We are a small workshop that builds special machines to order. Bomb-disposal teams ask us for a tracked robot with a manipulator arm, which goes up to a suspect object, lifts it and takes it apart while its people stay back.

1. We expect to build two a year, each for a single customer. It is a premium product: reliability comes before price, but we must be able to replace any damaged piece singly.
2. The operator drives it by radio from 250 m away and sees the way ahead.
3. It lifts 5 kg from the ground 0.7 m ahead of its front, and holds 5 kg at full stretch without tipping on level ground. It reaches 1.8 m up. The arm turns 150° to either side while the vehicle stands.
4. It grips objects up to 130 mm across and holds 5 kg of them firmly. Customers' own tools must fit the arm's end, on a face to ISO 9409-1-50-4-M6.
5. The arm keeps its load when power fails. All drives stop at a button on the vehicle, and when the radio link is lost.
6. It travels at 0.4 m/s on the flat, climbs a 25° ramp and mounts a 150 mm kerb.
7. With the arm folded it fits a van space 1.2 m long, 1.0 m wide and 1.2 m high, and it passes an opening 1.0 m wide. It weighs no more than 100 kg, as four people lift it.
8. It runs from 24 V, to suit the customers' chargers, for 1.5 hours at a mean draw of 180 W.
9. It works outdoors in rain, dust and mud. It is not submerged.
10. Batteries and control electronics come out without removing the arm or the tracks.

## Design

**What 5 kg at full stretch asks of the arm**

The van space decides the arm's form. One rigid boom long enough for the ground and for 1.8 m up will not lie within 1.2 m, so I use two links that fold back over the hull. The shoulder stands 504 mm above the ground. The elbow's axis is 613 mm from it, and the grip 940 mm further. With the upper tube level, the elbow lies 456 mm up, and the grip touches the ground √(940² − 456²) = 822 mm ahead of it. That is 0.87 m ahead of the tracks. Straight up, the grip reaches about 2.05 m.

At full stretch the load alone puts 5 × 9.81 × 1.55 = 76 N m on the shoulder. With the arm's own weight I estimate 160 N m there and 68 N m at the elbow. A linear actuator is the simple choice for the shoulder, but the joint needs 130°. On a 100 mm crank that leaves 42 mm of lever at the level end, where the load is greatest: 160 / 0.042 = 3.8 kN. I choose a worm instead, as its wheel keeps a 50 mm lever at every angle. With 40 teeth it gives 14 × 40 × 0.375 = 210 N m from a 14 N m gearmotor, counting three eighths as the worm's efficiency. Its lead angle, atan(2.5/30) = 4.8°, lets it hold without power, and the motor has a brake as well. The load pushes 160 / 0.05 = 3.2 kN along the worm. Two tapered roller bearings take that, so the motor only turns the worm and comes off with the arm held.

The elbow works the same way with a 30-tooth wheel, and its motor lies inside the upper tube. If the forearm sat on the wheel's own shaft, 42 mm behind the tube's centre line, it would run into the tube as it folds. Three spur gears of 19, 26 and 24 teeth carry the drive 119 mm to an axis on the tube's other side. That gives 6.6 × 30 × 24/19 × 0.375 = 94 N m, rated at 85 after the gears' losses.

Both tubes are 63.5 × 1.5 mm stainless steel. The upper one sees 160,000 / 4,420 = 36 MPa at the shoulder, and about three times that, 109 MPa, beside its 3 mm drain hole, against a yield of about 205 for 304. The wrist rolls on two bearings with an 8 N m gearmotor; a 5 kg load held 100 mm off its axis needs 4.9 N m.

**A turret that survives a knock**

The arm stands on a crossed-roller ring of 80 × 165 × 22 mm, let into a 10 mm aluminium deck frame. A 100-tooth gear and a 20-tooth pinion turn it with 60 N m. Anything that strikes the gripper sideways works on a lever of 1.62 m, so the gear is gripped between two friction linings. Five springs press with 5 × 89 × 6.5 = 2.9 kN, and the clutch slips at 2 × 0.35 × 2,900 × 0.06 = 120 N m, or 74 N at the grip. The stop dog sits on the turret's side of the clutch, so a slip doesn't move the end stops.

**Tracks for a kerb**

A moulded rubber belt would need a mould for four tracks a year, or a stocked belt whose length then fixes every wheel. I use two 08B roller chains per track, bridged by 44 aluminium cleats with rubber pads. A damaged cleat is two screws' work. A cleat is 18 × 8 mm in 7075: half the laden vehicle on its middle, between screws 145 mm apart, gives 19,900 / 192 = 104 MPa. Acetal rails carry the cleats between the road wheels and up the front slope.

The front sprocket sits high, so the pads under it are 185 mm above the ground and a 150 mm kerb meets the sloping run. Its axis lies ahead of the hull's nose. A motor in the hull would need another chain stage to reach it, so each worm gearmotor lies in its pod and drives both sprockets on one 18 mm shaft. Rated thrust is 2 × 24 / 0.0688 = 698 N. On the ramp, 112 kg with its load needs 1,099 × (sin 25° + 0.1 cos 25°) = 564 N, taking a tenth of the weight as rolling resistance.

Each pod has two 4 mm aluminium side plates on fixed axles. The rear axle slides 8 mm each way to tension the chains. Three 25 mm bars through the hull carry the pods, and a folded aluminium brace, 3 mm thick, ties their tails.

**A grip that holds without power**

An M8 screw pulls a bronze crosshead, whose two links swing parallel fingers. The screw doesn't run back. At 1,550 N on the screw the linkage gives about 180 N at the tips when shut and 360 N wide open. With a friction coefficient of 0.3, the lower figure holds 2 × 0.3 × 180 = 108 N against the load's 49 N. The gripper bolts to the ISO face, so a customer's tool can take its place.

**Sheet, wiring and service**

At two a year nothing justifies a mould or a die. The hull is 2 mm aluminium sheet, cut by laser, folded and welded. In 1.5 mm steel its flat walls would be a quarter stiffer and the box as a whole over twice as stiff, but with its brace it would weigh 6 kg more. The turret's shells are 1 mm stainless. Plates are cut by laser and milled where they need seats, the arm's gearboxes are milled from the block, and shafts are turned. One box with many bosses, for the arm's cards, is printed in nylon powder. Motors, bearings, chains and worm wheels are bought.

One coiled cable rises through the turret's middle, which its limited turn allows. Four servo cards ride in the turret and a fifth sits in the hull. The arm's leads run inside the hollow joint shafts. At the wrist a slip ring passes six gripper wires. Loose, they could snag and so pull at a suspect object, so they run close along the gripper's gearhead to its motor, in a braided sleeve under two ties. The sleeve isn't drawn.

I weld the hull first, then fit the pods, build the arm on its turret and lower the whole deck onto the hull. The batteries slide out through a rear hatch with six screws. The electronics come down on a belly plate, on one loom with one plug.

**Against the brief**

1. Single replacement: met but for welded parts, as pieces are cut singly or bought; the hull, each arm tube, each turret shell, the hatch and the battery box are replaced whole. Reliability: not shown; the lives of gears, chains and bearings are to be worked out. Price: not costed.
2. Met on the vehicle's side by the radio's rating of 300 m and a camera in the nose. The operator's console is still to be designed, and range among buildings is to be tested.
3. Ground reach is met at 0.87 m, height at 2.05 m and turning at 170° each way. For holding 5 kg the shoulder has 210 N m against an estimated 160, and the elbow 85 against 68. Tipping has a margin of about three by estimate; the weighed parts list must confirm it, as the track drives lie ahead of the front road wheels. Holding and tipping are to be tested.
4. Opening is met at 151 mm between the pads. The tool face has the standard's screws, pin and bore, but its recess is only 4 mm deep and the gripper's wires leave through its middle, so a tool with a longer or a solid spigot needs a spacer. One comes with each robot, 18 mm thick: 8 for a slot that leads the wires out sideways, 2 for a floor and 8 for the tool's spigot. With its own 0.13 kg it costs the elbow about 2 N m. Those wires have no plug, so their ties must be cut and the wires taken off the gripper's motor before the gripper is taken off. Grip on wet or smooth objects is to be tested.
5. Holding is met by worms, brakes and screw. The stop button and a link watchdog both open the drives' contactor; the watchdog is to be tested.
6. Speed is met at 0.5 m/s. The thrust for the ramp and the height for the kerb are there; traction on both is to be tested.
7. Size is met: about 1.07 m long, 0.87 m wide over the handles and 1.06 m high. Mass is missed: 26 kg of hull and pods, 27 of tracks, 10 of track drives, 13 of batteries and electronics, 15 of turret and 16 of arm and gripper add up to 107 kg, or 27 kg for each of four people. Another 7 kg must come off; a weighed parts list has to find them, at some cost to the tipping margin.
8. 24 V is met by two 12 V batteries; whether the customers' chargers suit lead-acid at up to 5 A is to be asked. 1.5 hours isn't shown: it takes 270 Wh, but the batteries' 432 Wh holds for a 20-hour discharge. At 7.5 A they give about two thirds, some 290 Wh, before age and cold. The maker's discharge curve must settle whether larger ones are needed; to be tested in the cold.
9. Not met yet: seals, gaskets and drains are there, but the gripper's motor stands in the open with cooling slots and bare terminals. It needs a cover, or a sealed motor. Rain, dust and mud are to be tested.
10. Met; the arm's cards come out from under the left turret shell.

I accept some weak spots and must mend two. It won't pass an 800 mm indoor door. Where the gripper's wires leave its body, their sleeve bends about 14 mm out from its side and could still catch; that bend must get a guard. The nose camera loses sight of a raised gripper; the wrist flange has threads for a second one, which is not included. It must be, as nobody should handle a bomb unseen; the slip ring has no way free for it, so its place and lead are to be worked out. The tail brace leaves only 100 mm of ground clearance at its middle and 66 mm beside the tracks, where it slopes down over their cleats to 58 mm above the ground. Swinging a full load at full stretch across a 25° ramp needs about 175 × sin 25° = 74 N m, above the turret's rated 60 though below its peak of 100, so the drive could bear that for short moves only. It must not be done at all, as tipping is estimated for level ground alone, so a tilt sensor on the control board sets a limit of 5°. Past that the tracks and the turret run only with the arm folded, and the arm moves only inward. At 5° the laden robot's weight, at most about 0.5 m up, shifts by 500 × tan 5° = 44 mm. The stretched arm already puts it 175 / 1,099 = 0.159 m off the middle, so sideways that uses 203 of the 400 mm to a track's edge; forward is still to be worked out. The price is that it can't reach for anything while it stands on a ramp. The limit is to be tested.

The model below doesn't yet have the second camera, the last 7 kg of savings, the guard for the wires, the protection for the gripper's motor or the spacer for customers' tools, and all of them hold up the robot's release.

design.py (build123d, millimetres) builds the pieces and their assembly, and ends with product, the parts list, where each made piece names the folder of its shop programs. Its other words: bodies: what moves as one, the first standing still; joins: how the copies of a body hold; joints: a tree, each at 0 in the pose drawn; stops: copies that meet at the end of a range; loops: pins that close a linkage; couples: gears, screws, belts and cables; cables: drawn only; order: each copy with the way it comes from, and how far; show: about six seconds of the product at work; yearly: how many are made in a year; spec: the ratings, loads, sizes and flows of such a product; drives: what moves each axis; tools: tool points with their payload. Part 1 of 6:

FILE: design.py
"""Tracked explosive-handling robot with a turret, a two-link tube arm and a parallel gripper.

x is the robot's left, -y its front, z up; the origin lies on the floor under the turret's axis."""

import math
from functools import cache

from build123d import *
from build123d.topology.shape_core import SkipClean


# ---------------------------------------------------------------- standard sizes
PITCH = {3: 0.5, 4: 0.7, 5: 0.8, 6: 1.0, 8: 1.25, 10: 1.5, 16: 2.0}  # ISO metric coarse
TAP_DRILL = {3: 2.5, 4: 3.3, 5: 4.2, 6: 5.0, 8: 6.8, 10: 8.5}
CLEAR = {3: 3.4, 4: 4.5, 5: 5.5, 6: 6.6, 8: 9.0, 10: 11.0}  # ISO 273 medium
CAP_HEAD = {3: 5.5, 4: 7.0, 5: 8.5, 6: 10.0, 8: 13.0, 10: 16.0}  # ISO 4762
BUTTON_HEAD = {3: 5.7, 4: 7.6, 5: 9.5, 6: 10.5, 8: 14.0}  # ISO 7380
SOCKET = {3: 2.5, 4: 3, 5: 4, 6: 5, 8: 6, 10: 8}
WASHER_M8, WASHER_M12, WIDE_WASHER = (16, 8.4, 1.6), (24, 13, 2.5), (24, 8.4, 2)  # ISO 7089; ISO 7093 M8
CLINCH = {4: (5.4, 7.9, 2), 5: (6.4, 8.7, 2), 6: (8.7, 11, 4)}  # shank, body, height
STANDOFF_D = {3: 4.2, 4: 7.1}
KEY = {10: (3, 3, 1.8, 1.4), 12: (4, 4, 2.5, 1.8), 18: (6, 6, 3.5, 2.8), 30: (8, 7, 4, 3.3)}  # DIN 6885 by shaft: width, height, depth in shaft and hub
CLIP = {20: (19, 1.2, 23), 25: (23.9, 1.2, 30), 30: (28.6, 1.5, 37)}  # DIN 471 by shaft: groove, thickness, outside; of even width
BORE_CLIP = {32: (33.7, 1.2, 27), 42: (44.5, 1.75, 36)}  # DIN 472 by bore: groove, thickness, inside
SHIM_BORE, SHIM_T = {32: 22, 42: 30}, 0.5  # DIN 988
BEARING = {"6901": (12, 24, 6), "6904": (20, 37, 9), "6805": (25, 37, 7), "16006": (30, 55, 9), "6006": (30, 55, 13), "32004": (20, 42, 15),
           "7002": (15, 32, 9), "708": (8, 22, 7), "HK2012": (20, 26, 12)}
THRUST_BEARINGS = ("32004", "7002")
CHAIN_08B = dict(pitch=12.7, roller=8.5, inside=7.75, plates=14.2, height=11.8)  # ISO 606
EDGE_BREAK = 0.2  # on the cut edges of sheets that a hand meets
BOND = 0.05  # play of a seat that is bonded with retaining compound
LEAD_IN, SLIP, TIGHT, RACE_FIT = 0.5, 0.02, 0.02, 0.01  # chamfer; play of a slip fit; interference of a press fit and of a bearing's ring

# ---------------------------------------------------------------- tracks
TRACK_X, CHAIN_X, PLATE_X, PLATE_T = 312, 85, 67, 4  # pod centre; chains and plates' outer faces from it
PLATE_IN = PLATE_X - PLATE_T
CLEATS, CLEAT_EVERY, CLEAT_L, CLEAT_W, CLEAT_T, FIRST_CLEAT_Y = 44, 4, 220, 18, 8, -408
PAD_W, PAD_H, PAD_R = 17, 7, 6
LUG_H, LUG_T, LUG_W, LUG_HOLE, LUG_REACH = 8.9, 1.6, 11.4, 12.7, 17.5  # ISO 606 bent attachment
SPROCKET_T, DRIVE_TEETH, IDLER_TEETH, REAR_TEETH = 7, 34, 11, 16
TOOTH_RISE, TOOTH_RELIEF, RELIEF_ANGLE = 3.5, 1.65, 30  # ISO 606: the tips over the pitch circle; what each side's chamfer takes off them
IDLER_HUB_D, IDLER_X, IDLER_L, IDLER_WEB, RING_LAND = 30, 78, 22, 21, 15.5  # its inner face from the pod's middle; its bore between the bearings
RAIL_L, RAIL_H, RAIL_T, RAIL_RAMP, RAIL_LUG, RAIL_LUG_R, RAIL_GAP = 180, 16, 10, (18, 7), (55, 23), 8, 2  # slide rails behind the cleats
SLOPE_RAIL = 130  # up the front slope from the first road wheel
DRIVE_AT, APEX_AT, CARRIER_AT = (-545, 278), (-340, 357), (-4, 219)
ROAD_Y = (-410, -160, 93)
TENSION_TRAVEL, NOSE_R, PLATE_RIM = 8, 57, 20
STAYS_AT, STAY_D = [(-500, 143), (-300, 58), (-32, 52)], 12
HANDLES_AT, HANDLE_SPAN, HANDLE_RISE, HANDLE_D, HANDLE_SCREWS, FOOT = [(-217, 214), (69, 110)], 158, 44, 20, 30, (26, 48, 7)
WINDOWS = [[(-345, 225), (-125, 225), (-320, 315), (-345, 315)], [(-200, 85), (-50, 85), (-50, 195), (-200, 195)]]
AXLE_D, AXLE_END, AXLE_SPACER_D, AXLE_SPACER_BORE = 16, 12, 24, 12.1
AXLE_DRAW = 1  # an axle is so much shorter than the stack that its screw clamps
TENSION_BLOCK, TENSION_AHEAD, TENSION_SCREWS, TENSION_BOLT_L = (14, 36, 14), 48, 24, 60
GEARBOX_TILT, GEARBOX_HALF, GEARBOX_PILOT, GEARBOX_PCD, GEARBOX_CENTRES = 25, 35.5, 60, 75, 40  # worm gearbox size 040
DRIVE_SHAFT_D, HOLLOW_HALF, DRIVE_KEY_L = 18, 39, 160
FLANGE_D, FLANGE_NECK = 110, 88
HUB_D, HUB_BOSS, HUB_T, HUB_PCD, HUB_ANGLES = 68, 32, 6, 50, (64, 180, 296)  # uneven, so that a sprocket fits with a roller seat over the key only

# ---------------------------------------------------------------- hull and deck
HULL_X, HULL_T, HULL_R, HULL_LIP = 195, 2, 2, 32
HULL_IN = HULL_X - HULL_T
FLOOR_Z, HULL_TOP, REAR_Y, SEAM_Y = 130, 369, 290, -255
NOSE = [(-325, HULL_TOP), (-440, 326), (-440, 236), (-285, FLOOR_Z)]
FRONT_LIP_Y, REAR_LIP_Y, RELIEF = -298, 263, 2
CROSS_BARS_AT, CROSS_BAR_D, SPACER_D = [(-408, 316), (-250, 170), (20, 160)], 25, 60
BRACE_Y, BRACE_T, BRACE_FLANGE, BRACE_END_Z = 235, 3, 37, (58, 112)  # ties the pods' tails to the hull's floor
BRACE_WAIST, BRACE_KNEE_X, BRACE_SCREWS = (150, 100), 215, [(213, 71), (213, 99)]
CAMERA_Z, PANEL_HOLE, GLAND_AT = 281, 22.3, (-260, 250)
HATCH, HATCH_Z, HATCH_RIM, GASKET_T = (172, 178), 230, 15, 1.5
HATCH_SCREWS = [(x, HATCH_Z + z) for x in (-94, 94) for z in (-82, 0, 82)]
HATCH_HALF, HATCH_LIP, HATCH_FOAM, HATCH_SPACER = 100, 15, 3, (8, 4.3, 2)  # the screws tighten on the spacers, with the foam squeezed by a third
PANEL = {"Stop button": (160, 320), "Main switch": (160, 250), "Charging socket": (160, 185), "Antenna": (-140, 330), "Battery vent": (0, 350),
         "Track fuse": (-140, 280), "Servo fuse": (-140, 240), "Logic fuse": (-140, 200), "Charging fuse": (-140, 160)}
FUSES = {"Track fuse": 40, "Servo fuse": 15, "Logic fuse": 3, "Charging fuse": 5}
WHIP_OUT, WHIP_L, DRAIN_AT = 45, 135, (150, 200)  # the whip stands clear of the deck's edge and under the arm's sweep
HATCH_OUT, SQUEEZED = HATCH_SPACER[2], 0.85 * GASKET_T  # the foam gasket and the rubber ones as they are fitted
DECK_Z, DECK_T, DECK_X, DECK_Y, DECK_LIP = 380, 1, 197, (-323, 320), 11
FRAME_T, FRAME_X, FRAME_Y = 10, 194, (-320, 290)
FRAME_WINDOWS = [(-160, -8, -295, -120), (8, 160, -295, -120), (-160, -8, 120, 262), (8, 160, 120, 262)]
DECK_SCREWS = [(x, y) for x in (-180, 180) for y in (-275, -150, 150, 245)]
SEAL_X, SEAL_Y, SEAL_R, SEAL_D, SEAL_GROOVE = 170, (-310, 276), 14, 3, (4, 2.4)
RING_SEAL, RING_SEAL_GROOVE = (158, 2), (3, 1.5)  # O-ring under the slewing ring, outside its screws

# ---------------------------------------------------------------- electrics
BELLY_Z, FOOT_L = FLOOR_Z - SQUEEZED, 10  # the tray comes out downward on the belly plate
TRAY_Z, BOX_Z, TRAY_T, TRAY, TRAY_AT = BELLY_Z + FOOT_L, FLOOR_Z + HULL_T + FOOT_L, 3, (300, 190), (0, -120)
BELLY = (TRAY[0] + 4, TRAY[1] + 4)
BELLY_SCREWS = [(side * x, TRAY_AT[1] + end * y) for x, y in ((160, 35), (135, 105), (45, 105)) for side in (-1, 1) for end in (-1, 1)]
TRAY_FEET = [(x, TRAY_AT[1] + y) for x in (-141, 141) for y in (-86, 86)]
BATTERY, BATTERY_Y, BATTERY_ROOM = (77, 181, 167), 176, (160, 175)  # 12 V 18 Ah case; the room takes cases 2 wider, 2 longer and 4 higher
BOX_T, BOX_SIDE, BOX_FRONT, STRAP_W, STRAP_FOOT, BATTERY_PAD, LINER = 2, 70, 40, 60, 50, (19, 56, 6), (150, 50, 4)
PACK_STOP, PACK_STOP_AT, PACK_STOP_GAP = (27, 62), (66, 187), 4  # two channels on the hatch stop the pack short of its plug
TOP_PAD, WEBBING, WEBBING_Z, PULL_LOOP = (90, 56, 11), (25, 1.2), 92, (100, 14)
PACK_FUSE, PACK_FUSE_Z, PACK_PLUG, PACK_SOCKET_AT, PACK_SOCKET_SCREWS = (60, 14, 22), 160, (48, 36, 16), (114, 276), 19
BOX_FEET = [(x, BATTERY_Y + y) for x in (-55, 55) for y in (-70, 70)]
TRAY_UNITS = {"Track driver": ((0, -178), (80, 62, 22)), "Radio": ((0, -105), (76, 48, 22)), "Tray socket": ((88, -62), (84, 60, 26))}  # place, size
FLOOR_UNITS = {"Junction block": ((-20, 58), (180, 40, 26)), "Contactor": ((135, 60), (50, 44, 52))}
UNITS, TRAY_PLUG = TRAY_UNITS | FLOOR_UNITS, (70, 30, 32)
UNIT_EAR = 7
BOARD, BOARD_T, BOARD_R, BOARD_HOLES, BOARD_LIFT, BOARD_SCREW_ROOM = (80, 60), 1.6, 2, (72, 52), 8, 7.5
CARD_PLUGS = {"in": (-22, 21), "out": (-4, 21), "motor": (20, 21), "sensor": (22, -24)}
CONTROL_PLUGS = {"supply": (-22, 23), "coil": (-4, 23), "stop": (18, 23), "radio": (-20, -23), "bus": (0, -23), "tracks": (20, -23)}
CONTROL_AT, TURRET_CARD_AT = (-100, -165), (-100, -90)
CARD_X, CARD_Y, CARD_BOX_SCREWS = 106, (-102, -34, 34, 102), [(115, -146), (115, 146)]
CARD_BOX, CARD_WALL, CARD_BOX_R, CARD_LID_T, CARD_RIM, BOSS_D, INSERT = (90, 276, 133), 3, 6, 2, 8, 7.5, (3, 4, 4)  # thread, hole and length
CARD_LID_SCREWS = [(CARD_X + side * x, y) for side in (-1, 1) for x, y in ((26, -140), (40.5, 0), (26, 140))]
LEAD_GLAND_AT, MOTOR_GLAND_AT, SHAFT_HOLE, COLLAR = (8, 462), (CARD_X + 4, 470), 30, (64, 50, 10)  # where leads enter the card box; the foam round the shaft's mouth
ARM_LEADS = [(4, (1, 5.3)), (3, (-3.8, 2.2)), (3, (-3.8, -2.2)), (4, (1, -5.3)), (5, (1, 0))]  # their diameters, and their places in the shoulder shaft
LEAD_GROMMET, COLLAR_NOTCH, DRAIN_D, WEEP_X = (36, 3, 4), 12, 3, CARD_X - 20  # flange, its thickness and the plug's length; the ways out for water

# ---------------------------------------------------------------- turret
RING, RING_PCD, RING_SCREWS, RING_Z = (80, 165, 22), (97, 148), 10, 377  # crossed-roller ring RU124
TURRET_MODULE, TURRET_TEETH, PINION_TEETH, GEAR_Z, GEAR_FACE = 1.5, 100, 20, 349, 16
GEAR_HUB, GEAR_BORE, GEAR_WEB, GEAR_RECESS, HUB_FLANGE, HUB_COUNTERBORE = 112, 72, 6.5, 136, (128, 7.5), (9.5, 6)
LINING, PRESSURE_RING_D, CLUTCH_PCD, CLUTCH_SPRINGS = (128, 112.5, 1.5), 134, 88, 5  # the turret's slip clutch
CLUTCH_SPRING, SPRING_FREE = (15.2, 8.4, 25.5), 32  # ISO 10243 16 x 32, 89 N/mm, 580 N as fitted: the gear slips at 120 N m
CLUTCH_SCREW, CLUTCH_THREAD, CLUTCH_HEAD = (8, 40), (6, 11), (13, 5.5)  # ISO 7379; tightened on its shoulder, it fixes its spring's length
PINION_X = -TURRET_MODULE * (TURRET_TEETH + PINION_TEETH) / 2
DRIVE_SWING = 5 * 360 / TURRET_TEETH  # the whole drive stands five teeth forward, where its motor passes the rear cross bar
PINION_BEARINGS, PINION_SHOULDER, PINION_FACE = (8, 31), (24, 2), 18  # the bearings, up from the gearmotor's face
HOUSING_D, HOUSING_L, HOUSING_SPIGOT, HOUSING_WEB = 66, 29, 44, 33
MOUNT_Z, MOUNT_T, MOUNT_POSTS, POST_D = 335, 6, [(-100, -40), (-100, 40), (-132, 0)], 14
DOG_R, LIMIT_R, LIMIT_ANGLE, LIMIT_GAP, SPRING_ROOM = 60, 62, 30, 1, 108  # the dog passes a switch at 150 degrees each way; the encoder counts on from there
LIMIT_Z, LIMIT_L, BUFFER_L = GEAR_Z - 6 - LIMIT_GAP, 30, MOUNT_T - 0.5
BASE_Z, BASE_T, BASE_PILOT, GLAND_D, GLAND_PITCH = RING_Z + RING[2], 12, 6, 25, 1.5
BASE_TOP = BASE_Z + BASE_T
TURRET_R, SHELL_T, SHELL_Z, SLOT_X, LID_LIP = 208, 1, (385, 570), 47, 22
SHELL_CORNERS = [(-130, -237), (-SLOT_X, -237)]  # centres of the squared right front corner and of the bend at the slot
SHELL_CORNER_R, FOOT_SCREW_Z = 8, 405
EARTH_SCREW_AT = (-60, -221)  # beside the right slot plate; a lead clipped to it takes the static off the arm before it touches a device
CABLE_NOTCHES = {1: [(-40, 30, 70), (156, 186, 50)], -1: [(156, 186, 50)]}  # in the left and right slot plates
SLOT_PLATE_T, SLOT_SCREWS_Y, SLOT_SCREW_Z = 3, (-141, -1, 90, 181), 558

# ---------------------------------------------------------------- arm
SHOULDER_AT, ARM_ANGLE, FOREARM_DIP = (-71, 504), 53, 17  # upper arm from the rearward horizontal, forearm below the forward one
TUBE_D, TUBE_WALL, JOINT_HUB_D, FORK_X = 63.5, 1.5, 68, 36
SHOULDER_RANGE, ELBOW_RANGE, OVERRUN = (50 - ARM_ANGLE, 180 - ARM_ANGLE), (ARM_ANGLE - FOREARM_DIP - 180, ARM_ANGLE - FOREARM_DIP - 30), 3  # to the hard stops
SHOULDER_WORM = dict(module=2.5, teeth=40, worm_d=30, face=25, thread=22, seat=33, bearing="32004", shaft=30, motor=42, face_at=62)
ELBOW_WORM = dict(module=2, teeth=30, worm_d=24, face=18, thread=15, seat=24, bearing="7002", shaft=30, motor=36, face_at=48)
WORM_RING_L, WHEEL_HUB_D, NIPPLE_L = 6, 46, 5.5
MOTORS = {42: dict(flange=50, screws=40, screw=4, pilot=42, shaft=12, reach=24, gear=68, body=40, length=150),
          36: dict(flange=42, screws=33, screw=3, pilot=32, shaft=10, reach=25, gear=52, body=35, length=135)}  # planetary gearmotors by size
MOTOR_FLANGE_T, MOTOR_PILOT_L = 5, 3
CHEEK_X, CHEEK_T, CHEEK_HALF, CHEEK_TOP, CHEEK_SCREWS = 38, 15, 60, 36, 44
WORM_BOX_X, WORM_X, WORM_BOX_TOP, WORM_BOX_FEET, COVER_T, COVER_SCREWS = 114, 78, 61, (46, 107), 3, 104
SHOULDER_SHAFT, SHAFT_BORE, SHAFT_OUTLET, HUB_OUTLET = (-112, 56), 18, 16, 24
WHEEL_END_X, SHOULDER_STOP, SHOULDER_STOP_R, STOP_GROOVE_DEPTH = 107, (12, 35), 33, 8  # a pin in the wheel runs in a groove of the worm box
SHOULDER_LIP, CHEEK_LIP = 7, 6  # what a shoulder behind a bearing takes off the diameter of its seat
WORM_U, TUBE_FLANGE, TUBE_FLANGE_T, TUBE_FLANGE_SCREWS = 534, 70, 5, 54  # the elbow's worm along the upper arm
CASE_ANGLE, CASE_R, CASE_T, CASE_WALL, CASE_EDGE = 49.5, (41, 35), 18, 2, 4
CASE_GASKET_T, CASE_GAP = 1, 0.8  # as it is cut and as it is squeezed
ELBOW_CHEEK_T, SPIGOT_D, SPIGOT_L, CHEEK_DOWEL, CHEEK_DOWEL_HOLE = 10, 67, 3, 5, 5.05
ELBOW_SCREWS, ELBOW_DOWEL = [(50, -26), (50, 26)], (38, 14)  # along and across the case
CASE_SCREWS = [(-33, 0), (24, -32), (24, 32), (89, -29), (89, 29)]
ELBOW_BOX = [(52, -28, 8), (52, -8, 8), (38, 14, 8), (24, 27, 8)]  # centres and radii of its upper corners, from the worm's middle
DUCT_AT, DUCT_D, ELBOW_OUTLET = (-26, 1), 14, 14  # cable ways
SPUR_MODULE, SPUR_TEETH, SPUR_X, SPUR_PLAY = 2.5, (19, 26, 24), (47, 62), 0.6  # on the wheel shaft, the idler and the elbow shaft
IDLER_PIN, ELBOW_STOP, ELBOW_STOP_R, STOP_SLOT_DEPTH = (20, 40), (8, 20), 21.5, 7.5  # a pin in the idler runs in a slot of the cheek
HUB_WEB, PLUG_T = 21, 8
UPPER_DRAIN_U, FOREARM_DRAIN_A = 24, 498  # under each tube, at its low end
LEAD_PLUG, ELBOW_PLUGS, ROLL_PLUGS, PLUG_A, PLUG_SUNK = (9, 24), (135, 165, 195, 225), (90, 270), 86, 8  # round and along their gearmotors
SLACK_R, SLACK_PITCH = 20, 50  # each turn of a lead's coil pays out 85 mm
PLUG_R = (MOTORS[36]["body"] + LEAD_PLUG[0]) / 2
SENSOR = (22, 14)

# ---------------------------------------------------------------- wrist and gripper, along the forearm from the elbow
DRUM_A, DRUM_D, DRUM_L, SLEEVE_A, WRIST_SCREW_A = 524, 106, 22, 440, 514
FLANGE_A, WRIST_FLANGE_D, WRIST_FLANGE_T = 548, 94, 10
TOOL_PCD, TOOL_PILOT, TOOL_PIN = 50, 31.5, 6  # ISO 9409-1-50-4-M6
RIM_PCD = 84  # four screws keep dirt out of the threads for a camera or a lamp
ROLL_BEARINGS_A, STUB_D, SLIP_RING_A, SLIP_RING_L, WIRE_IN_A, WIRE_BORE, SLEEVE_SLOT = (494, 529), 17, 450, 26, 483, 8, 8
SLEEVE_SLOT_END, MITRE_ROOM, WIRE_INLET, WIRE_OUTLET, TOOL_PIN_HOLE = SLIP_RING_A + 16, 19, 6.5, WIRE_BORE, TOOL_PIN + 0.1
WIRE_D, WIRE_PITCH, WIRE_SEAL = 1.5, 2, (11, 1, 7)  # the seal's flange, its thickness and the plug's length
WIRE_LANE_R, WIRE_TIES_B, WIRE_END_B = 20, (34, 68), 96  # the wires from the gripper motor's axis; their ties and their ends above the forearm's
HOME_SWITCH, HOME_R, HOME_GROOVE, HOME_GROOVE_END = (5, 25), 25, 6, 504
BODY_BASE, BODY_D, BODY_END_A, TONGUE_A, TONGUE_T, WIRE_OUT_A = (63, 8), 38, 625, 690, 12.4, 570
MITRE_A, MITRE_TEETH, MITRE_BACK, MITRE_BORE, MOTOR_SEAT, MOTOR_PLATE_T, MOTOR_EARS = 590, 16, 16, 6, 16, 4, 56
SCREW_D, THREAD_END_A, SCREW_END_A, COLLAR_D, COLLAR_L, SCREW_BUSH, BUSH_FLANGE, THIN_NUT = 8, 746, 749, 12, 3, (10, 10), (14, 1), (13, 4)
PALM_T, PALM_NECK, PALM_SCREWS = 5, [(625.5, 27), (660, 33)], [(a, b) for a in (645, 678) for b in (-12, 12)]
PIVOT_A, INNER_B, BAR_GAP, BAR_L, BAR_W, BAR_T, PIN_D, PIN_BUSH_D = 712, 71, 20, 152, 16, 12, 5, 8
LINK_AT, LINK_L, LINK_W, LINK_T, LINK_PIN_D, CROSSHEAD_B, CROSSHEAD_L, EAR_T = 36, 53.5, 9, 4, 4, 30, 18, 10  # wide open, the links stay well short of their dead centre
GUIDE_B, GUIDE_DEPTH, GUIDE_PLAY, GUIDE_A, PRONG_W, PRONG_L = 24, 2, 0.1, 663, 7, 30  # the crosshead's ways in the palm plates
KNUCKLE, KNUCKLE_T, LINK_SAW = [(-9, -9, 2), (31, -9, 0), (31, -4, 2), (8, 29, 4), (-9, 29, 4)], 24, 40
TIP, TIP_T, TIP_R, TIP_SCREWS = [(10, -9), (36, -9), (62, -21), (94, -21)], 5, 7, (19, 6.5)
FINGER_PAD_T, FINGER_PAD_W, FINGER_PAD_GAP = 2, 7, 12  # two strips on each tip cradle round work
OPENING, GRIP_A = 155, 940


# ---------------------------------------------------------------- geometry
def sin(angle):
    return math.sin(math.radians(angle))


def cos(angle):
    return math.cos(math.radians(angle))


def heading(a, b):
    return math.degrees(math.atan2(b[1] - a[1], b[0] - a[0]))


def polar(r, angle, centre=(0, 0)):
    return centre[0] + r * cos(angle), centre[1] + r * sin(angle)


def circle_of(d, count, start=0):
    return [polar(d / 2, start + 360 * k / count) for k in range(count)]


def corners(width, height, centre=(0, 0)):
    return [(centre[0] + i * width / 2, centre[1] + j * height / 2) for i in (-1, 1) for j in (-1, 1)]


def across(x, y, z, way=1, turn=0):
    """A place whose z axis lies across the robot, its x axis turned up from the rearward horizontal."""
    return Plane((x, y, z), x_dir=(0, cos(turn), sin(turn)), z_dir=(way, 0, 0)).location


def facing(point, way):
    return Plane(point, z_dir=way).location


FLIP = Rot(180, 0, 0)
ALONG_X = Rot(0, 90, 0)  # lays a turned piece's axis along x


def normals(wheels):
    """For a band round wheels (x, y, r) that follow each other anticlockwise: the outward direction of each straight."""
    return [heading(a, b) - math.degrees(math.acos((a[2] - b[2]) / math.dist(a[:2], b[:2]))) for a, b in zip(wheels, wheels[1:] + wheels[:1])]


def wraps(wheels):
    """Each wheel with the angle at which the band meets it, and the angle that it wraps."""
    out = normals(wheels)
    return [(w, out[k - 1], (out[k] - out[k - 1] + 1e-6) % 360 - 1e-6) for k, w in enumerate(wheels)]


def face_of(edges):
    return Face(Wire(edges))


def wrapped(wheels):
    """The outline of a band drawn tight round circles; a radius of 0 is a corner."""
    edges, bends = [], wraps(wheels)
    for (w, start, sweep), (to, meets, _) in zip(bends, bends[1:] + bends[:1]):
        if w[2] and sweep > 1e-3:
            edges.append(Edge.make_three_point_arc(*(polar(w[2], start + sweep * k / 2, w) for k in range(3))))
        edges.append(Edge.make_line(polar(w[2], start + sweep, w), polar(to[2], meets, to)))
    return face_of(edges)


def turn_at(a, b, c):
    return (heading(b, c) - heading(a, b) + 180) % 360 - 180


def rounded(points, radius=0):
    """A polygon through corners (x, y), or (x, y, r) where a corner has a radius of its own."""
    bends = []
    for k, b in enumerate(points):
        a, c, r = points[k - 1], points[(k + 1) % len(points)], b[2] if len(b) > 2 else radius
        turn = turn_at(a, b, c)
        inward = heading(a, b) + turn / 2 + math.copysign(90, turn)
        back = r * abs(sin(turn / 2) / cos(turn / 2))
        bends.append((polar(back, heading(b, a), b), polar(r / cos(turn / 2) - r, inward, b), polar(back, heading(b, c), b)))
    arcs = [Edge.make_three_point_arc(*b) for b in bends if math.dist(b[0], b[2]) > 1e-6]
    lines = [Edge.make_line(a[2], b[0]) for a, b in zip(bends, bends[1:] + bends[:1]) if math.dist(a[2], b[0]) > 1e-6]
    face = face_of(arcs + lines)
    return face if face.normal_at().Z > 0 else -face


def panel(x0, x1, y0, y1, radius=0):
    return rounded([(x0, y0), (x1, y0), (x1, y1), (x0, y1)], radius)


def strip(start, way, moves, t):
    """The section of a bent sheet that lies t to the left of a path of straights (length) and bends (radius, angle)."""
    left = lambda point, angle: polar(t, angle + 90, point)
    edges, here = [Edge.make_line(start, left(start, way))], start
    for move in moves:
        if isinstance(move, tuple):
            side = math.copysign(90, move[1])
            ways = [way + move[1] * k / 2 for k in range(3)]
            points = [polar(move[0], w - side, polar(move[0], way + side, here)) for w in ways]
            edges += [Edge.make_three_point_arc(*points), Edge.make_three_point_arc(*map(left, points, ways))]
            here, way = points[2], ways[2]
        else:
            end = polar(move, way, here)
            edges += [Edge.make_line(here, end), Edge.make_line(left(here, way), left(end, way))]
            here = end
    face = face_of(edges + [Edge.make_line(here, left(here, way))])
    return face if face.normal_at().Z > 0 else -face


def folded(points, t, radius):
    """The section of a sheet that is folded at corners, with that inside radius, and lies to their left."""
    moves, used = [], 0
    for a, b, c in zip(points, points[1:], points[2:]):
        turn = turn_at(a, b, c)
        r = radius + t * (turn > 0)
        back = r * abs(sin(turn / 2) / cos(turn / 2))
        moves, used = moves + [math.dist(a, b) - used - back, (r, turn)], back
    return strip(points[0], heading(*points[:2]), moves + [math.dist(*points[-2:]) - used], t)


def half_section(points):
    """What a turned piece is revolved from: corners (diameter, z), or (diameter, z, chamfer)."""
    flat, out = [(p[0] / 2, p[1]) for p in points], []
    for k, p in enumerate(points):
        near = (flat[k - 1], flat[(k + 1) % len(flat)])
        out += [polar(p[2], heading(flat[k], q), flat[k]) for q in near] if any(p[2:]) else [flat[k]]
    return Plane.XZ * rounded(out)


def sleeve(outside, bore, z0, z1, chamfer=LEAD_IN):
    inner = [(bore, z1, chamfer), (bore, z0, chamfer)] if bore else [(0, z1), (0, z0)]
    return half_section([(outside, z0, chamfer), (outside, z1, chamfer), *inner])


def clip_groove(shaft, face, way, fit=-SLIP):
    """The corners of a DIN 471 groove whose clip bears on a face and lies on that side of it, in rising z."""
    groove, t, _ = CLIP[shaft]
    z0, z1 = sorted((face, face + way * (t + 0.1)))
    return [(shaft + fit, z0), (groove, z0), (groove, z1), (shaft + fit, z1)]


UP = (Align.CENTER, Align.CENTER, Align.MIN)
DOWN = (Align.CENTER, Align.CENTER, Align.MAX)


def holes(places, d, depth=None):
    """Holes from each place down its z axis; without a depth, right through."""
    with Locations(*places):
        if depth:
            Cylinder(d / 2, depth, align=DOWN, mode=Mode.SUBTRACT)
        else:
            Hole(d / 2)


def tapped(places, d, depth):
    """Blind threads, each with three pitches of drilled hole under it."""
    holes(places, d, depth)
    holes(places, TAP_DRILL[d], depth + 3 * PITCH[d])


def seat(places, d, depth):
    """A bore with a lead-in, from each place down its z axis."""
    holes(places, d, depth)
    with Locations(*places):
        Cone(d / 2 - LEAD_IN, d / 2 + LEAD_IN, 2 * LEAD_IN, align=DOWN, mode=Mode.SUBTRACT)


def break_edges(piece, size):
    """Chamfers the long square edges of a piece that has no holes yet. A size of 0 leaves a sheet as the laser cuts it."""
    def square(edge):
        one, other = (face.normal_at(edge @ 0.5) for face in piece.faces() if edge in face.edges())
        return one.dot(other) < 0.9

    if size:
        chamfer([edge for edge in piece.edges() if edge.length > 4 and square(edge)], size)


def on(z, points, flip=False):
    return [Pos(x, y, z) * FLIP if flip else Pos(x, y, z) for x, y in points]


def key_plane(shaft, z, side=1):
    """The floor of a keyseat at z, on the shaft's +x or -x side."""
    return Plane((side * (shaft / 2 - KEY[shaft][2]), 0, z), x_dir=(0, 0, 1), z_dir=(side, 0, 0))


def key_outline(shaft, length):
    return panel(-length / 2, length / 2, -KEY[shaft][0] / 2, KEY[shaft][0] / 2, KEY[shaft][0] / 2)


def keyseat(shaft, z, length, side=1):
    extrude(key_plane(shaft, z, side) * key_outline(shaft, length), shaft, mode=Mode.SUBTRACT)


def keyway(shaft, side=1):
    """Through a hub, on its +x or -x side."""
    extrude(panel(0, side * (shaft / 2 + KEY[shaft][3]), -KEY[shaft][0] / 2, KEY[shaft][0] / 2), 200, both=True, mode=Mode.SUBTRACT)


def key_end(size):
    """How far from a gearmotor's face the blind keyway for its key ends."""
    return MOTORS[size]["reach"] - 0.8


def blind_keyway(shaft, mouth, end):
    """Inside a bore that takes a gearmotor's shaft, on its +x side."""
    width, _, _, depth = KEY[shaft]
    extrude(Plane.XY.offset(mouth) * panel(0, shaft / 2 + depth, -width / 2, width / 2), end - mouth, mode=Mode.SUBTRACT)


# ---------------------------------------------------------------- teeth and chains
def pitch_radius(chain, teeth):
    return chain["pitch"] / 2 / sin(180 / teeth)


def sprocket_outline(chain, teeth):
    """Roller seats with straight flanks, the first seat on +x."""
    r, seat_r, flank = pitch_radius(chain, teeth), chain["roller"] / 2 + 0.15, 20 + 90 / teeth
    tip_r, edges = r + TOOTH_RISE, []
    start = polar(seat_r, 90 + flank, (r, 0))
    along = start[0] * cos(flank) + start[1] * sin(flank)
    tip = polar(math.sqrt(along**2 + tip_r**2 - math.hypot(*start) ** 2) - along, flank, start)
    for k in range(teeth):
        at = lambda p, side=1, n=k: polar(math.hypot(*p), side * heading((0, 0), p) + 360 * n / teeth)
        edges += [Edge.make_line(at(tip, -1), at(start, -1)), Edge.make_three_point_arc(at(start, -1), at((r - seat_r, 0)), at(start)),
                  Edge.make_line(at(start), at(tip)), Edge.make_three_point_arc(at(tip), at((tip_r, 0), 1, k + 0.5), at(tip, -1, k + 1))]
    return face_of(edges)


def tooth_half_angle(module, teeth, r, backlash):
    """Half the angle that a 20 degree involute tooth takes up at radius r."""
    involute = lambda a: math.degrees(math.tan(a) - a)
    base = module * teeth / 2 * cos(20)
    return 90 / teeth - math.degrees(backlash / module / teeth) + involute(math.radians(20)) - involute(math.acos(min(base / r, 1)))


BACKLASH = 0.12


def gear_outline(module, teeth):
    """Involute teeth, the first on +x."""
    r, edges = module * teeth / 2, []
    root, tip = r - 1.25 * module, r + module
    low = max(r * cos(20), root)
    radii = [low + (tip - low) * (k / 4) ** 1.5 for k in range(5)]
    for k in range(teeth):
        at = lambda radius, side, n=k: polar(radius, 360 * n / teeth + side * tooth_half_angle(module, teeth, radius, BACKLASH))
        for side in (-1, 1):
            edges.append(Edge.make_spline([Vector(at(radius, side)) for radius in radii]))
            if low > root:
                edges.append(Edge.make_line(at(root, side), at(low, side)))
        edges += [Edge.make_three_point_arc(at(tip, -1), at(tip, 0), at(tip, 1)),
                  Edge.make_three_point_arc(at(root, 1), at(root, 0, k + 0.5), at(root, -1, k + 1))]
    face = face_of(edges)
    return face if face.normal_at().Z > 0 else -face


def chain_pins(wheels, pitch, count, start):
    """The pins of a chain laid round wheels from start, measured on from the first wheel, and the length left over."""
    bends, runs = wraps(wheels), []
    for (w, meets, sweep), (to, next_meets, _) in zip(bends, bends[1:] + bends[:1]):
        leaves = polar(w[2], meets + sweep, w)
        runs.append((w[2] * math.radians(sweep), lambda s, w=w, a=meets: polar(w[2], a + math.degrees(s / w[2]), w)))
        runs.append((math.dist(leaves, polar(to[2], next_meets, to)), lambda s, p=leaves, a=next_meets: polar(s, a + 90, p)))
    loop = sum(length for length, _ in runs)

    def point(s):
        s %= loop
        for length, place in runs:
            if s <= length:
                break
            s -= length
        return place(s)

    pins, s = [], start
    for _ in range(count):
        pins.append(point(s))
        s += pitch
        for _ in range(3):
            s += pitch - math.dist(pins[-1], point(s))
    return pins, start + loop - s


def taut(layout, size, pitch, count, start=0):
    """The size at which a chain of so many pitches closes round layout(size), and its pins."""
    for _ in range(12):
        pins, slack = chain_pins(layout(size), pitch, count, start)
        size -= slack / 2
    return size, pins


def phase(centre, pins):
    """The turn that puts a sprocket's first seat under the nearest roller."""
    return heading(centre, min(pins, key=lambda p: math.dist(p, centre[:2])))


def link_plates(pins, height):
    """The waisted band that a chain's plates make, seen from the side."""
    wires = []
    for side in (-90, 90):
        edges = []
        for k, b in enumerate(pins):
            a, c = pins[k - 1], pins[(k + 1) % len(pins)]
            come, go, lean = heading(a, b), heading(b, c), side / 3
            eye = [polar(height / 2, angle, b) for angle in (come + side + lean, come + turn_at(a, b, c) / 2 + side, go + side - lean)]
            waist = polar(0.37 * height, go + side, ((b[0] + c[0]) / 2, (b[1] + c[1]) / 2))
            edges += [Edge.make_three_point_arc(*eye), Edge.make_three_point_arc(eye[2], waist, polar(height / 2, go + side + lean, c))]
        wires.append(Wire(edges))
    return Face(wires[0], wires[1:])


GROUND_PITCH_Z = LUG_H + CLEAT_T + PAD_H
IDLER_R, REAR_R, DRIVE_R = (pitch_radius(CHAIN_08B, teeth) for teeth in (IDLER_TEETH, REAR_TEETH, DRIVE_TEETH))


def track_wheels(rear_y):
    """From the middle road wheel round by the rear, the top and the drive sprocket."""
    road = [(y, GROUND_PITCH_Z + IDLER_R, IDLER_R) for y in ROAD_Y]
    return [*road[1:], (rear_y, GROUND_PITCH_Z + REAR_R, REAR_R), (*CARRIER_AT, IDLER_R), (*APEX_AT, IDLER_R), (*DRIVE_AT, DRIVE_R), road[0]]


TRACK_START = FIRST_CLEAT_Y - ROAD_Y[1] + (5 * CLEAT_EVERY - 0.5) * CHAIN_08B["pitch"]
REAR_AXLE_Y, TRACK_PINS = taut(track_wheels, 340, CHAIN_08B["pitch"], CLEATS * CLEAT_EVERY, TRACK_START)
WHEELS = track_wheels(REAR_AXLE_Y)
AXLES_AT = [w[:2] for w in WHEELS if w[2] != DRIVE_R]
REAR_AT = WHEELS[2][:2]
DRIVE_TURN = phase(DRIVE_AT, TRACK_PINS)
LUGS = [((a[0] + b[0]) / 2, (a[1] + b[1]) / 2, heading(a, b)) for a, b in zip(TRACK_PINS[::CLEAT_EVERY], TRACK_PINS[1::CLEAT_EVERY])]


def meshed(teeth, driven_teeth, driven_turn):
    """The least turn at which a gear meshes with one that lies on its +x side."""
    return (180 - driven_teeth * (driven_turn - 180)) % 360 / teeth


IDLER_S = SPUR_MODULE * sum(SPUR_TEETH[:2]) / 2
CASE_SPAN = IDLER_S + SPUR_MODULE * sum(SPUR_TEETH[1:]) / 2
IDLER_AT, IDLER_RATIO = (IDLER_S, 0), -SPUR_TEETH[2] / SPUR_TEETH[1]
LARGE_TURN = FOREARM_DIP - ARM_ANGLE - CASE_ANGLE  # the elbow shaft's cable outlet points along the forearm
IDLER_TURN = meshed(*SPUR_TEETH[1:], LARGE_TURN)
SMALL_TURN = meshed(*SPUR_TEETH[:2], IDLER_TURN)


def stop_arc(r, pin, joint_range, middle, ratio=1):
    """The slot that lets a stop pin run a joint's range, and the overrun at each end."""
    half = abs(ratio) * ((joint_range[1] - joint_range[0]) / 2 + OVERRUN)
    ways, w = (middle - half, middle, middle + half), pin / 2 + 0.1
    flanks = [Edge.make_three_point_arc(*(polar(r + side * w, way) for way in ways)) for side in (-1, 1)]
    ends = [Edge.make_three_point_arc(polar(r - w, way), polar(w, way + turn, polar(r, way)), polar(r + w, way)) for way, turn in ((ways[0], -90), (ways[2], 90))]
    face = face_of(flanks + ends)
    return face if face.normal_at().Z > 0 else -face


def centres(gear):
    return (gear["module"] * gear["teeth"] + gear["worm_d"]) / 2


# ================================================================ running gear
def plate_outline():
    rim = {DRIVE_R: NOSE_R, IDLER_R: PLATE_RIM, REAR_R: REAR_R - IDLER_R + PLATE_RIM}
    return wrapped([(y, z, rim[r]) for y, z, r in (WHEELS[2], *WHEELS[4:])])


GEARBOX_SCREWS = [polar(GEARBOX_PCD / 2, GEARBOX_TILT + 45 + 90 * k, DRIVE_AT) for k in range(4)]
TENSION_AT = (REAR_AXLE_Y - TENSION_AHEAD, REAR_AT[1])
TENSION_HOLES = [(TENSION_AT[0], TENSION_AT[1] + side * TENSION_SCREWS / 2) for side in (-1, 1)]
HANDLE_HOLES = [hole for at in HANDLES_AT for hole in corners(HANDLE_SPAN, HANDLE_SCREWS, at)]
SLOPE_WAY = normals(WHEELS)[-2]
RAIL_OUT = IDLER_R + LUG_H - RAIL_GAP
RAILS_AT = [*[Location(((a + b) / 2, WHEELS[0][1] - RAIL_OUT)) for a, b in zip(ROAD_Y, (*ROAD_Y[1:], REAR_AXLE_Y))],
            Location(polar(SLOPE_RAIL, SLOPE_WAY - 90, polar(RAIL_OUT, SLOPE_WAY, WHEELS[-1])), SLOPE_WAY + 90)]
RAIL_LUGS = [(side * RAIL_LUG[0], RAIL_LUG[1]) for side in (-1, 1)]
RAIL_HOLES = [tuple((rail * Pos(lug)).position)[:2] for rail in RAILS_AT for lug in RAIL_LUGS]


@cache
def track_plate(edge):
    with BuildPart() as plate:
        extrude(plate_outline(), PLATE_T)
        break_edges(plate, edge)
        holes([DRIVE_AT], HUB_BOSS + 8)
        holes(GEARBOX_SCREWS + STAYS_AT, CLEAR[6])
        holes([at for at in AXLES_AT if at != REAR_AT], AXLE_END + 0.2)
        holes(TENSION_HOLES, CLINCH[5][0])
        holes(RAIL_HOLES, CLEAR[5])
        with BuildSketch():
            with Locations(REAR_AT):
                SlotCenterToCenter(2 * TENSION_TRAVEL, AXLE_END + 0.2)
        extrude(amount=PLATE_T, mode=Mode.SUBTRACT)
    return plate.part


def make_outer_plate(edge=EDGE_BREAK):
    with BuildPart() as plate:
        add(track_plate(edge))
        holes(HANDLE_HOLES, CLINCH[5][0])
    return plate.part


def make_inner_plate(edge=EDGE_BREAK):
    with BuildPart() as plate:
        add(track_plate(edge))
        holes(CROSS_BARS_AT + BRACE_SCREWS, CLEAR[10])  # the brace's M8 screws have room for the error of its welding
        extrude([rounded(window, 6) for window in WINDOWS], PLATE_T, mode=Mode.SUBTRACT)
    return plate.part


def make_slide_rail():
    """On an obstacle the cleats run on its lower edge, and stay clear of the side plate."""
    end, top = RAIL_L / 2, RAIL_LUG[1] + RAIL_LUG_R
    lug = [(2, RAIL_H, 4), (0.8, top, 6), (-0.8, top, 6), (-2, RAIL_H, 4)]
    half = [(end - RAIL_RAMP[0], 0, 20), (end, RAIL_RAMP[1], 2), (end, RAIL_H, 2), *[(RAIL_LUG[0] + k * RAIL_LUG_R, y, r) for k, y, r in lug]]
    with BuildPart() as rail:
        extrude(rounded([*half, *[(-x, y, r) for x, y, r in half[::-1]]]), RAIL_T / 2, both=True)
        holes(RAIL_LUGS, CLEAR[5])
    return rail.part


def both_ends(half):
    return [Pos(0, 0, half), Pos(0, 0, -half) * FLIP]


AXLE_HALF, AXLE_SHOULDER = IDLER_X + IDLER_L - AXLE_DRAW, PLATE_IN - WASHER_M12[2]
SPROCKET_X = CHAIN_X - SPROCKET_T / 2
IDLER_SLEEVE_L = IDLER_L - 2 * BEARING["6901"][2]


def make_axle():
    """A wide steel washer lies between each shoulder and its plate."""
    end = AXLE_END - SLIP
    with BuildPart() as axle:
        revolve(half_section([(0, -AXLE_HALF), (end, -AXLE_HALF, LEAD_IN), (end, -AXLE_SHOULDER), (AXLE_D, -AXLE_SHOULDER), (AXLE_D, AXLE_SHOULDER),
                              (end, AXLE_SHOULDER), (end, AXLE_HALF, LEAD_IN), (0, AXLE_HALF)]))
        tapped(both_ends(AXLE_HALF), 8, 17)
    return axle.part


def make_axle_spacer():
    """Its nose bears on the inner ring only."""
    length = IDLER_X - PLATE_X
    with BuildPart() as spacer:
        revolve(half_section([(AXLE_SPACER_BORE, 0, 0.3), (AXLE_SPACER_D, 0, 0.3), (AXLE_SPACER_D, length - 1, 0.3), (RING_LAND, length - 1),
                              (RING_LAND, length), (AXLE_SPACER_BORE, length)]))
    return spacer.part


def make_idler_sleeve():
    """Between the inner rings of an idler's two bearings."""
    with BuildPart() as spacer:
        revolve(sleeve(RING_LAND, AXLE_SPACER_BORE, 0, IDLER_SLEEVE_L, 0.3))
    return spacer.part


def make_stay():
    with BuildPart() as stay:
        revolve(sleeve(STAY_D, 0, -PLATE_IN, PLATE_IN))
        tapped(both_ends(PLATE_IN), 6, 12)
    return stay.part


def tooth_rim(teeth, z):
    """The corners of a sprocket's blank round its chamfered rim, from its face at z upward."""
    tip = 2 * (pitch_radius(CHAIN_08B, teeth) + TOOTH_RISE)
    foot = tip - 2 * TOOTH_RELIEF * cos(RELIEF_ANGLE) / sin(RELIEF_ANGLE)
    return [(foot, z), (tip, z + TOOTH_RELIEF), (tip, z + SPROCKET_T - TOOTH_RELIEF), (foot, z + SPROCKET_T)]


def sprocket_teeth(teeth, z):
    rim = tooth_rim(teeth, z)
    extrude(Plane.XY.offset(z) * sprocket_outline(CHAIN_08B, teeth), SPROCKET_T, dir=(0, 0, 1))
    for (foot, face), (tip, edge) in (rim[:2], rim[:1:-1]):
        revolve(half_section([(foot, face), (2 * tip - foot, face), (2 * tip - foot, 2 * edge - face)]), mode=Mode.SUBTRACT)


def idler_blank(teeth=None):
    """Two bearings are pressed in against its web; with teeth, it has their rim."""
    _, outside, width = BEARING["6901"]
    race, z = outside - RACE_FIT, SPROCKET_X - IDLER_X
    rim = [(IDLER_HUB_D, z), *tooth_rim(teeth, z), (IDLER_HUB_D, z + SPROCKET_T)] if teeth else []
    return half_section([(race, 0, LEAD_IN), (IDLER_HUB_D, 0, LEAD_IN), *rim, (IDLER_HUB_D, IDLER_L, LEAD_IN), (race, IDLER_L, LEAD_IN),
                         (race, IDLER_L - width), (IDLER_WEB, IDLER_L - width), (IDLER_WEB, width), (race, width)])


def make_idler(teeth=IDLER_TEETH):
    with BuildPart() as idler:
        sprocket_teeth(teeth, SPROCKET_X - IDLER_X)
        holes([(0, 0)], IDLER_HUB_D)
        revolve(idler_blank())
    return idler.part


def make_rear_idler():
    return make_idler(REAR_TEETH)


HUB_SCREWS = [polar(HUB_PCD / 2, angle) for angle in HUB_ANGLES]


def make_drive_sprocket():
    with BuildPart() as sprocket:
        sprocket_teeth(DRIVE_TEETH, 0)
        seat(on(SPROCKET_T, [(0, 0)]), HUB_BOSS, SPROCKET_T)
        holes(HUB_SCREWS, 6)
    return sprocket.part


HUB_SEAT = CHAIN_X + SPROCKET_T / 2
HUB_FACE = HUB_SEAT + HUB_T


def make_sprocket_hub():
    boss = HUB_BOSS - 2 * SLIP
    with BuildPart() as hub:
        revolve(half_section([(DRIVE_SHAFT_D, HOLLOW_HALF, LEAD_IN), (boss, HOLLOW_HALF, 1), (boss, HUB_SEAT), (HUB_D, HUB_SEAT),
                              (HUB_D, HUB_FACE, 1), (DRIVE_SHAFT_D, HUB_FACE)]))
        keyway(DRIVE_SHAFT_D)
        holes(HUB_SCREWS, CLEAR[6])
    return hub.part


def make_drive_shaft():
    half = HUB_FACE - 0.3
    with BuildPart() as shaft:
        revolve(sleeve(DRIVE_SHAFT_D - SLIP, 0, -half, half))
        keyseat(DRIVE_SHAFT_D, 0, DRIVE_KEY_L)
        tapped(both_ends(half), 8, 16)
    return shaft.part


def make_drive_flange():
    """Holds the gearbox by its output pilot and its four M6 holes."""
    with BuildPart() as flange:
        revolve(half_section([(GEARBOX_PILOT, GEARBOX_HALF, LEAD_IN), (FLANGE_NECK, GEARBOX_HALF, 1), (FLANGE_NECK, PLATE_IN - 12),
                              (FLANGE_D, PLATE_IN - 4), (FLANGE_D, PLATE_IN), (GEARBOX_PILOT, PLATE_IN)]))
        holes(circle_of(GEARBOX_PCD, 4, 45), CLEAR[6])
    return flange.part


def make_tension_block():
    length, height, t = TENSION_BLOCK
    with BuildPart() as block:
        Box(length, height, t, align=UP)
        holes([(0, side * TENSION_SCREWS / 2) for side in (-1, 1)], CLEAR[5])
        holes([Pos(0, 0, t / 2) * ALONG_X], 6)
    return block.part


CLEAT_HOLES = [(side * (CHAIN_X - LUG_HOLE), 0) for side in (-1, 1)]


def make_cleat():
    with BuildPart() as cleat:
        Box(CLEAT_L, CLEAT_W, CLEAT_T, align=UP)
        holes(CLEAT_HOLES, 4)
    return cleat.part


def pad_section():
    return rounded([(-PAD_W / 2, 0), (PAD_W / 2, 0), (PAD_W / 2, PAD_H, PAD_R), (-PAD_W / 2, PAD_H, PAD_R)])

def make_cleat_pad():
    with BuildPart() as pad:
        extrude(Plane.YZ * pad_section(), CLEAT_L / 2, both=True)
    return pad.part


def roller_chain(chain, pins, lugs=()):
    """Inner and outer plates are drawn as one band on each side."""
    band, t = link_plates(pins, chain["height"]), (chain["plates"] - chain["inside"]) / 2
    plates = [Solid.extrude(Pos(0, 0, z) * band, (0, 0, t)) for z in (-chain["plates"] / 2, chain["inside"] / 2)]
    rollers = [Solid.make_cylinder(chain["roller"] / 2, chain["inside"], Plane((y, z, -chain["inside"] / 2))) for y, z in pins]
    with SkipClean():
        return plates[0].fuse(plates[1], *rollers, *lugs)


@cache
def make_right_chain():
    """Its lugs point to +z, toward the pod's middle."""
    inside = CHAIN_08B["plates"] / 2 - LUG_T - 0.1
    with BuildPart() as lug:
        extrude(Plane.YZ * rounded([(0, inside), (0, inside + LUG_T), (LUG_T - LUG_H, inside + LUG_T), (LUG_T - LUG_H, LUG_REACH),
                                    (-LUG_H, LUG_REACH), (-LUG_H, inside)]), LUG_W / 2, both=True)
        holes([facing((0, -LUG_H, LUG_HOLE), (0, -1, 0))], CLEAR[4], 2 * LUG_T)
    return roller_chain(CHAIN_08B, TRACK_PINS, [Location((y, z, 0), turn) * lug.solid() for y, z, turn in LUGS])


def make_left_chain():
    return make_right_chain().mirror(Plane.XY)


def make_handle():
    half = HANDLE_SPAN / 2
    with BuildPart() as handle:
        with BuildLine(Plane.XZ) as bow:
            ThreePointArc((3 - half, 0), (0, HANDLE_RISE), (half - 3, 0))
        with BuildSketch(Plane(bow.line @ 0, z_dir=bow.line % 0)):
            Circle(HANDLE_D / 2)
        sweep()
        split(bisect_by=Plane.XY.offset(FOOT[2] - 1))
        with BuildSketch():
            with Locations((-half + 3, 0), (half - 3, 0)):
                RectangleRounded(FOOT[0] + 6, FOOT[1], FOOT[0] / 2)
        extrude(amount=FOOT[2])
        holes(on(FOOT[2], corners(HANDLE_SPAN, HANDLE_SCREWS)), CLEAR[5], FOOT[2])
    return handle.part


TRACK_MOTOR_AT = Pos(GEARBOX_CENTRES, -50, 0) * Rot(90, 0, 0)  # on the gearbox
TRACK_MOTOR_L = 165


def make_track_gearbox():
    with BuildPart() as gearbox:
        extrude(wrapped([(0, 0, 46), (64, -44, 6), (64, 44, 6)]), 30, both=True)
        extrude(panel(-12, 68, -50, 50, 5), 26, both=True)
        with Locations(*[(0, 0, z) for z in range(-20, 21, 8)]):
            Cylinder(51, 3)  # cooling ribs
        Cylinder(FLANGE_NECK / 2 - 1, 2 * GEARBOX_HALF)
        Cylinder(GEARBOX_PILOT / 2 - SLIP, 2 * GEARBOX_HALF + 5)
        holes([(0, 0)], 30.2)
        holes([facing((GEARBOX_CENTRES - 4, 50, 0), (0, 1, 0))], 38, 4)
        holes([end * Pos(x, y) for end in both_ends(GEARBOX_HALF) for x, y in circle_of(GEARBOX_PCD, 4, 45)], 6, 11)
    return gearbox.part


def make_gearbox_cap():
    with BuildPart() as cap:
        revolve(sleeve(38, 0, -4, 0.5))
    return cap.part


def make_track_motor():
    with BuildPart() as motor:
        revolve(half_section([(0, 0), (50, 0), (50, 6), (80, 6), (80, 14), (76, 14), (76, TRACK_MOTOR_L - 28, 2), (58, TRACK_MOTOR_L - 28),
                              (58, TRACK_MOTOR_L, 2), (0, TRACK_MOTOR_L)]))
    return motor.part


def make_gearbox_output():
    with BuildPart() as output:
        revolve(sleeve(30, DRIVE_SHAFT_D, -HOLLOW_HALF, HOLLOW_HALF))
        keyway(DRIVE_SHAFT_D)
    return output.part


# ================================================================ hull
def on_rear_wall(x, z, out=0):
    return Plane((x, REAR_Y + out, z), x_dir=(1, 0, 0), z_dir=(0, 1, 0)).location


CAMERA_AT = facing((0, NOSE[1][0], CAMERA_Z), (0, -1, 0))
PACK_SOCKET_HOLES = [(PACK_SOCKET_AT[0] + 6, PACK_SOCKET_AT[1] + side * PACK_SOCKET_SCREWS / 2) for side in (-1, 1)]


def unit_screws(units):
    return [(x + side * (size[0] / 2 + UNIT_EAR), y) for (x, y), size in units.values() for side in (-1, 1)]


UNIT_HOLES, FLOOR_UNIT_HOLES = unit_screws(TRAY_UNITS), unit_screws(FLOOR_UNITS)


def make_nose():
    with BuildPart() as nose:
        extrude(Plane.YZ * folded([(FRONT_LIP_Y, HULL_TOP), *NOSE, (SEAM_Y, FLOOR_Z)], HULL_T, HULL_R), HULL_IN, both=True)
        holes([CAMERA_AT], PANEL_HOLE, HULL_T)
    return nose.part


def belly_outline(rim=0):
    x, y = (size / 2 + rim for size in BELLY)
    return panel(-x, x, TRAY_AT[1] - y, TRAY_AT[1] + y, 6 + rim)


def make_hull_floor():
    with BuildPart() as floor:
        extrude(Plane.YZ * folded([(SEAM_Y, FLOOR_Z), (REAR_Y, FLOOR_Z), (REAR_Y, HULL_TOP), (REAR_LIP_Y, HULL_TOP)], HULL_T, HULL_R),
                HULL_IN, both=True)
        extrude(on_rear_wall(0, HATCH_Z) * panel(-HATCH[0] / 2, HATCH[0] / 2, -HATCH[1] / 2, HATCH[1] / 2, 4), -HULL_T, mode=Mode.SUBTRACT)
        holes([on_rear_wall(*at) for at in HATCH_SCREWS], CLINCH[4][0], HULL_T)
        holes([on_rear_wall(*at) for at in PANEL.values()], PANEL_HOLE, HULL_T)
        extrude(Plane.XY.offset(FLOOR_Z) * belly_outline(), HULL_T, mode=Mode.SUBTRACT)
        holes(on(FLOOR_Z + HULL_T, BELLY_SCREWS), CLINCH[4][0], HULL_T)
        holes(on(FLOOR_Z + HULL_T, BOX_FEET + FLOOR_UNIT_HOLES), CLEAR[4], HULL_T)
        holes(on(FLOOR_Z + HULL_T, [DRAIN_AT]), PANEL_HOLE, HULL_T)
        holes([on_rear_wall(*at) for at in PACK_SOCKET_HOLES], CLEAR[3], HULL_T)
    return floor.part
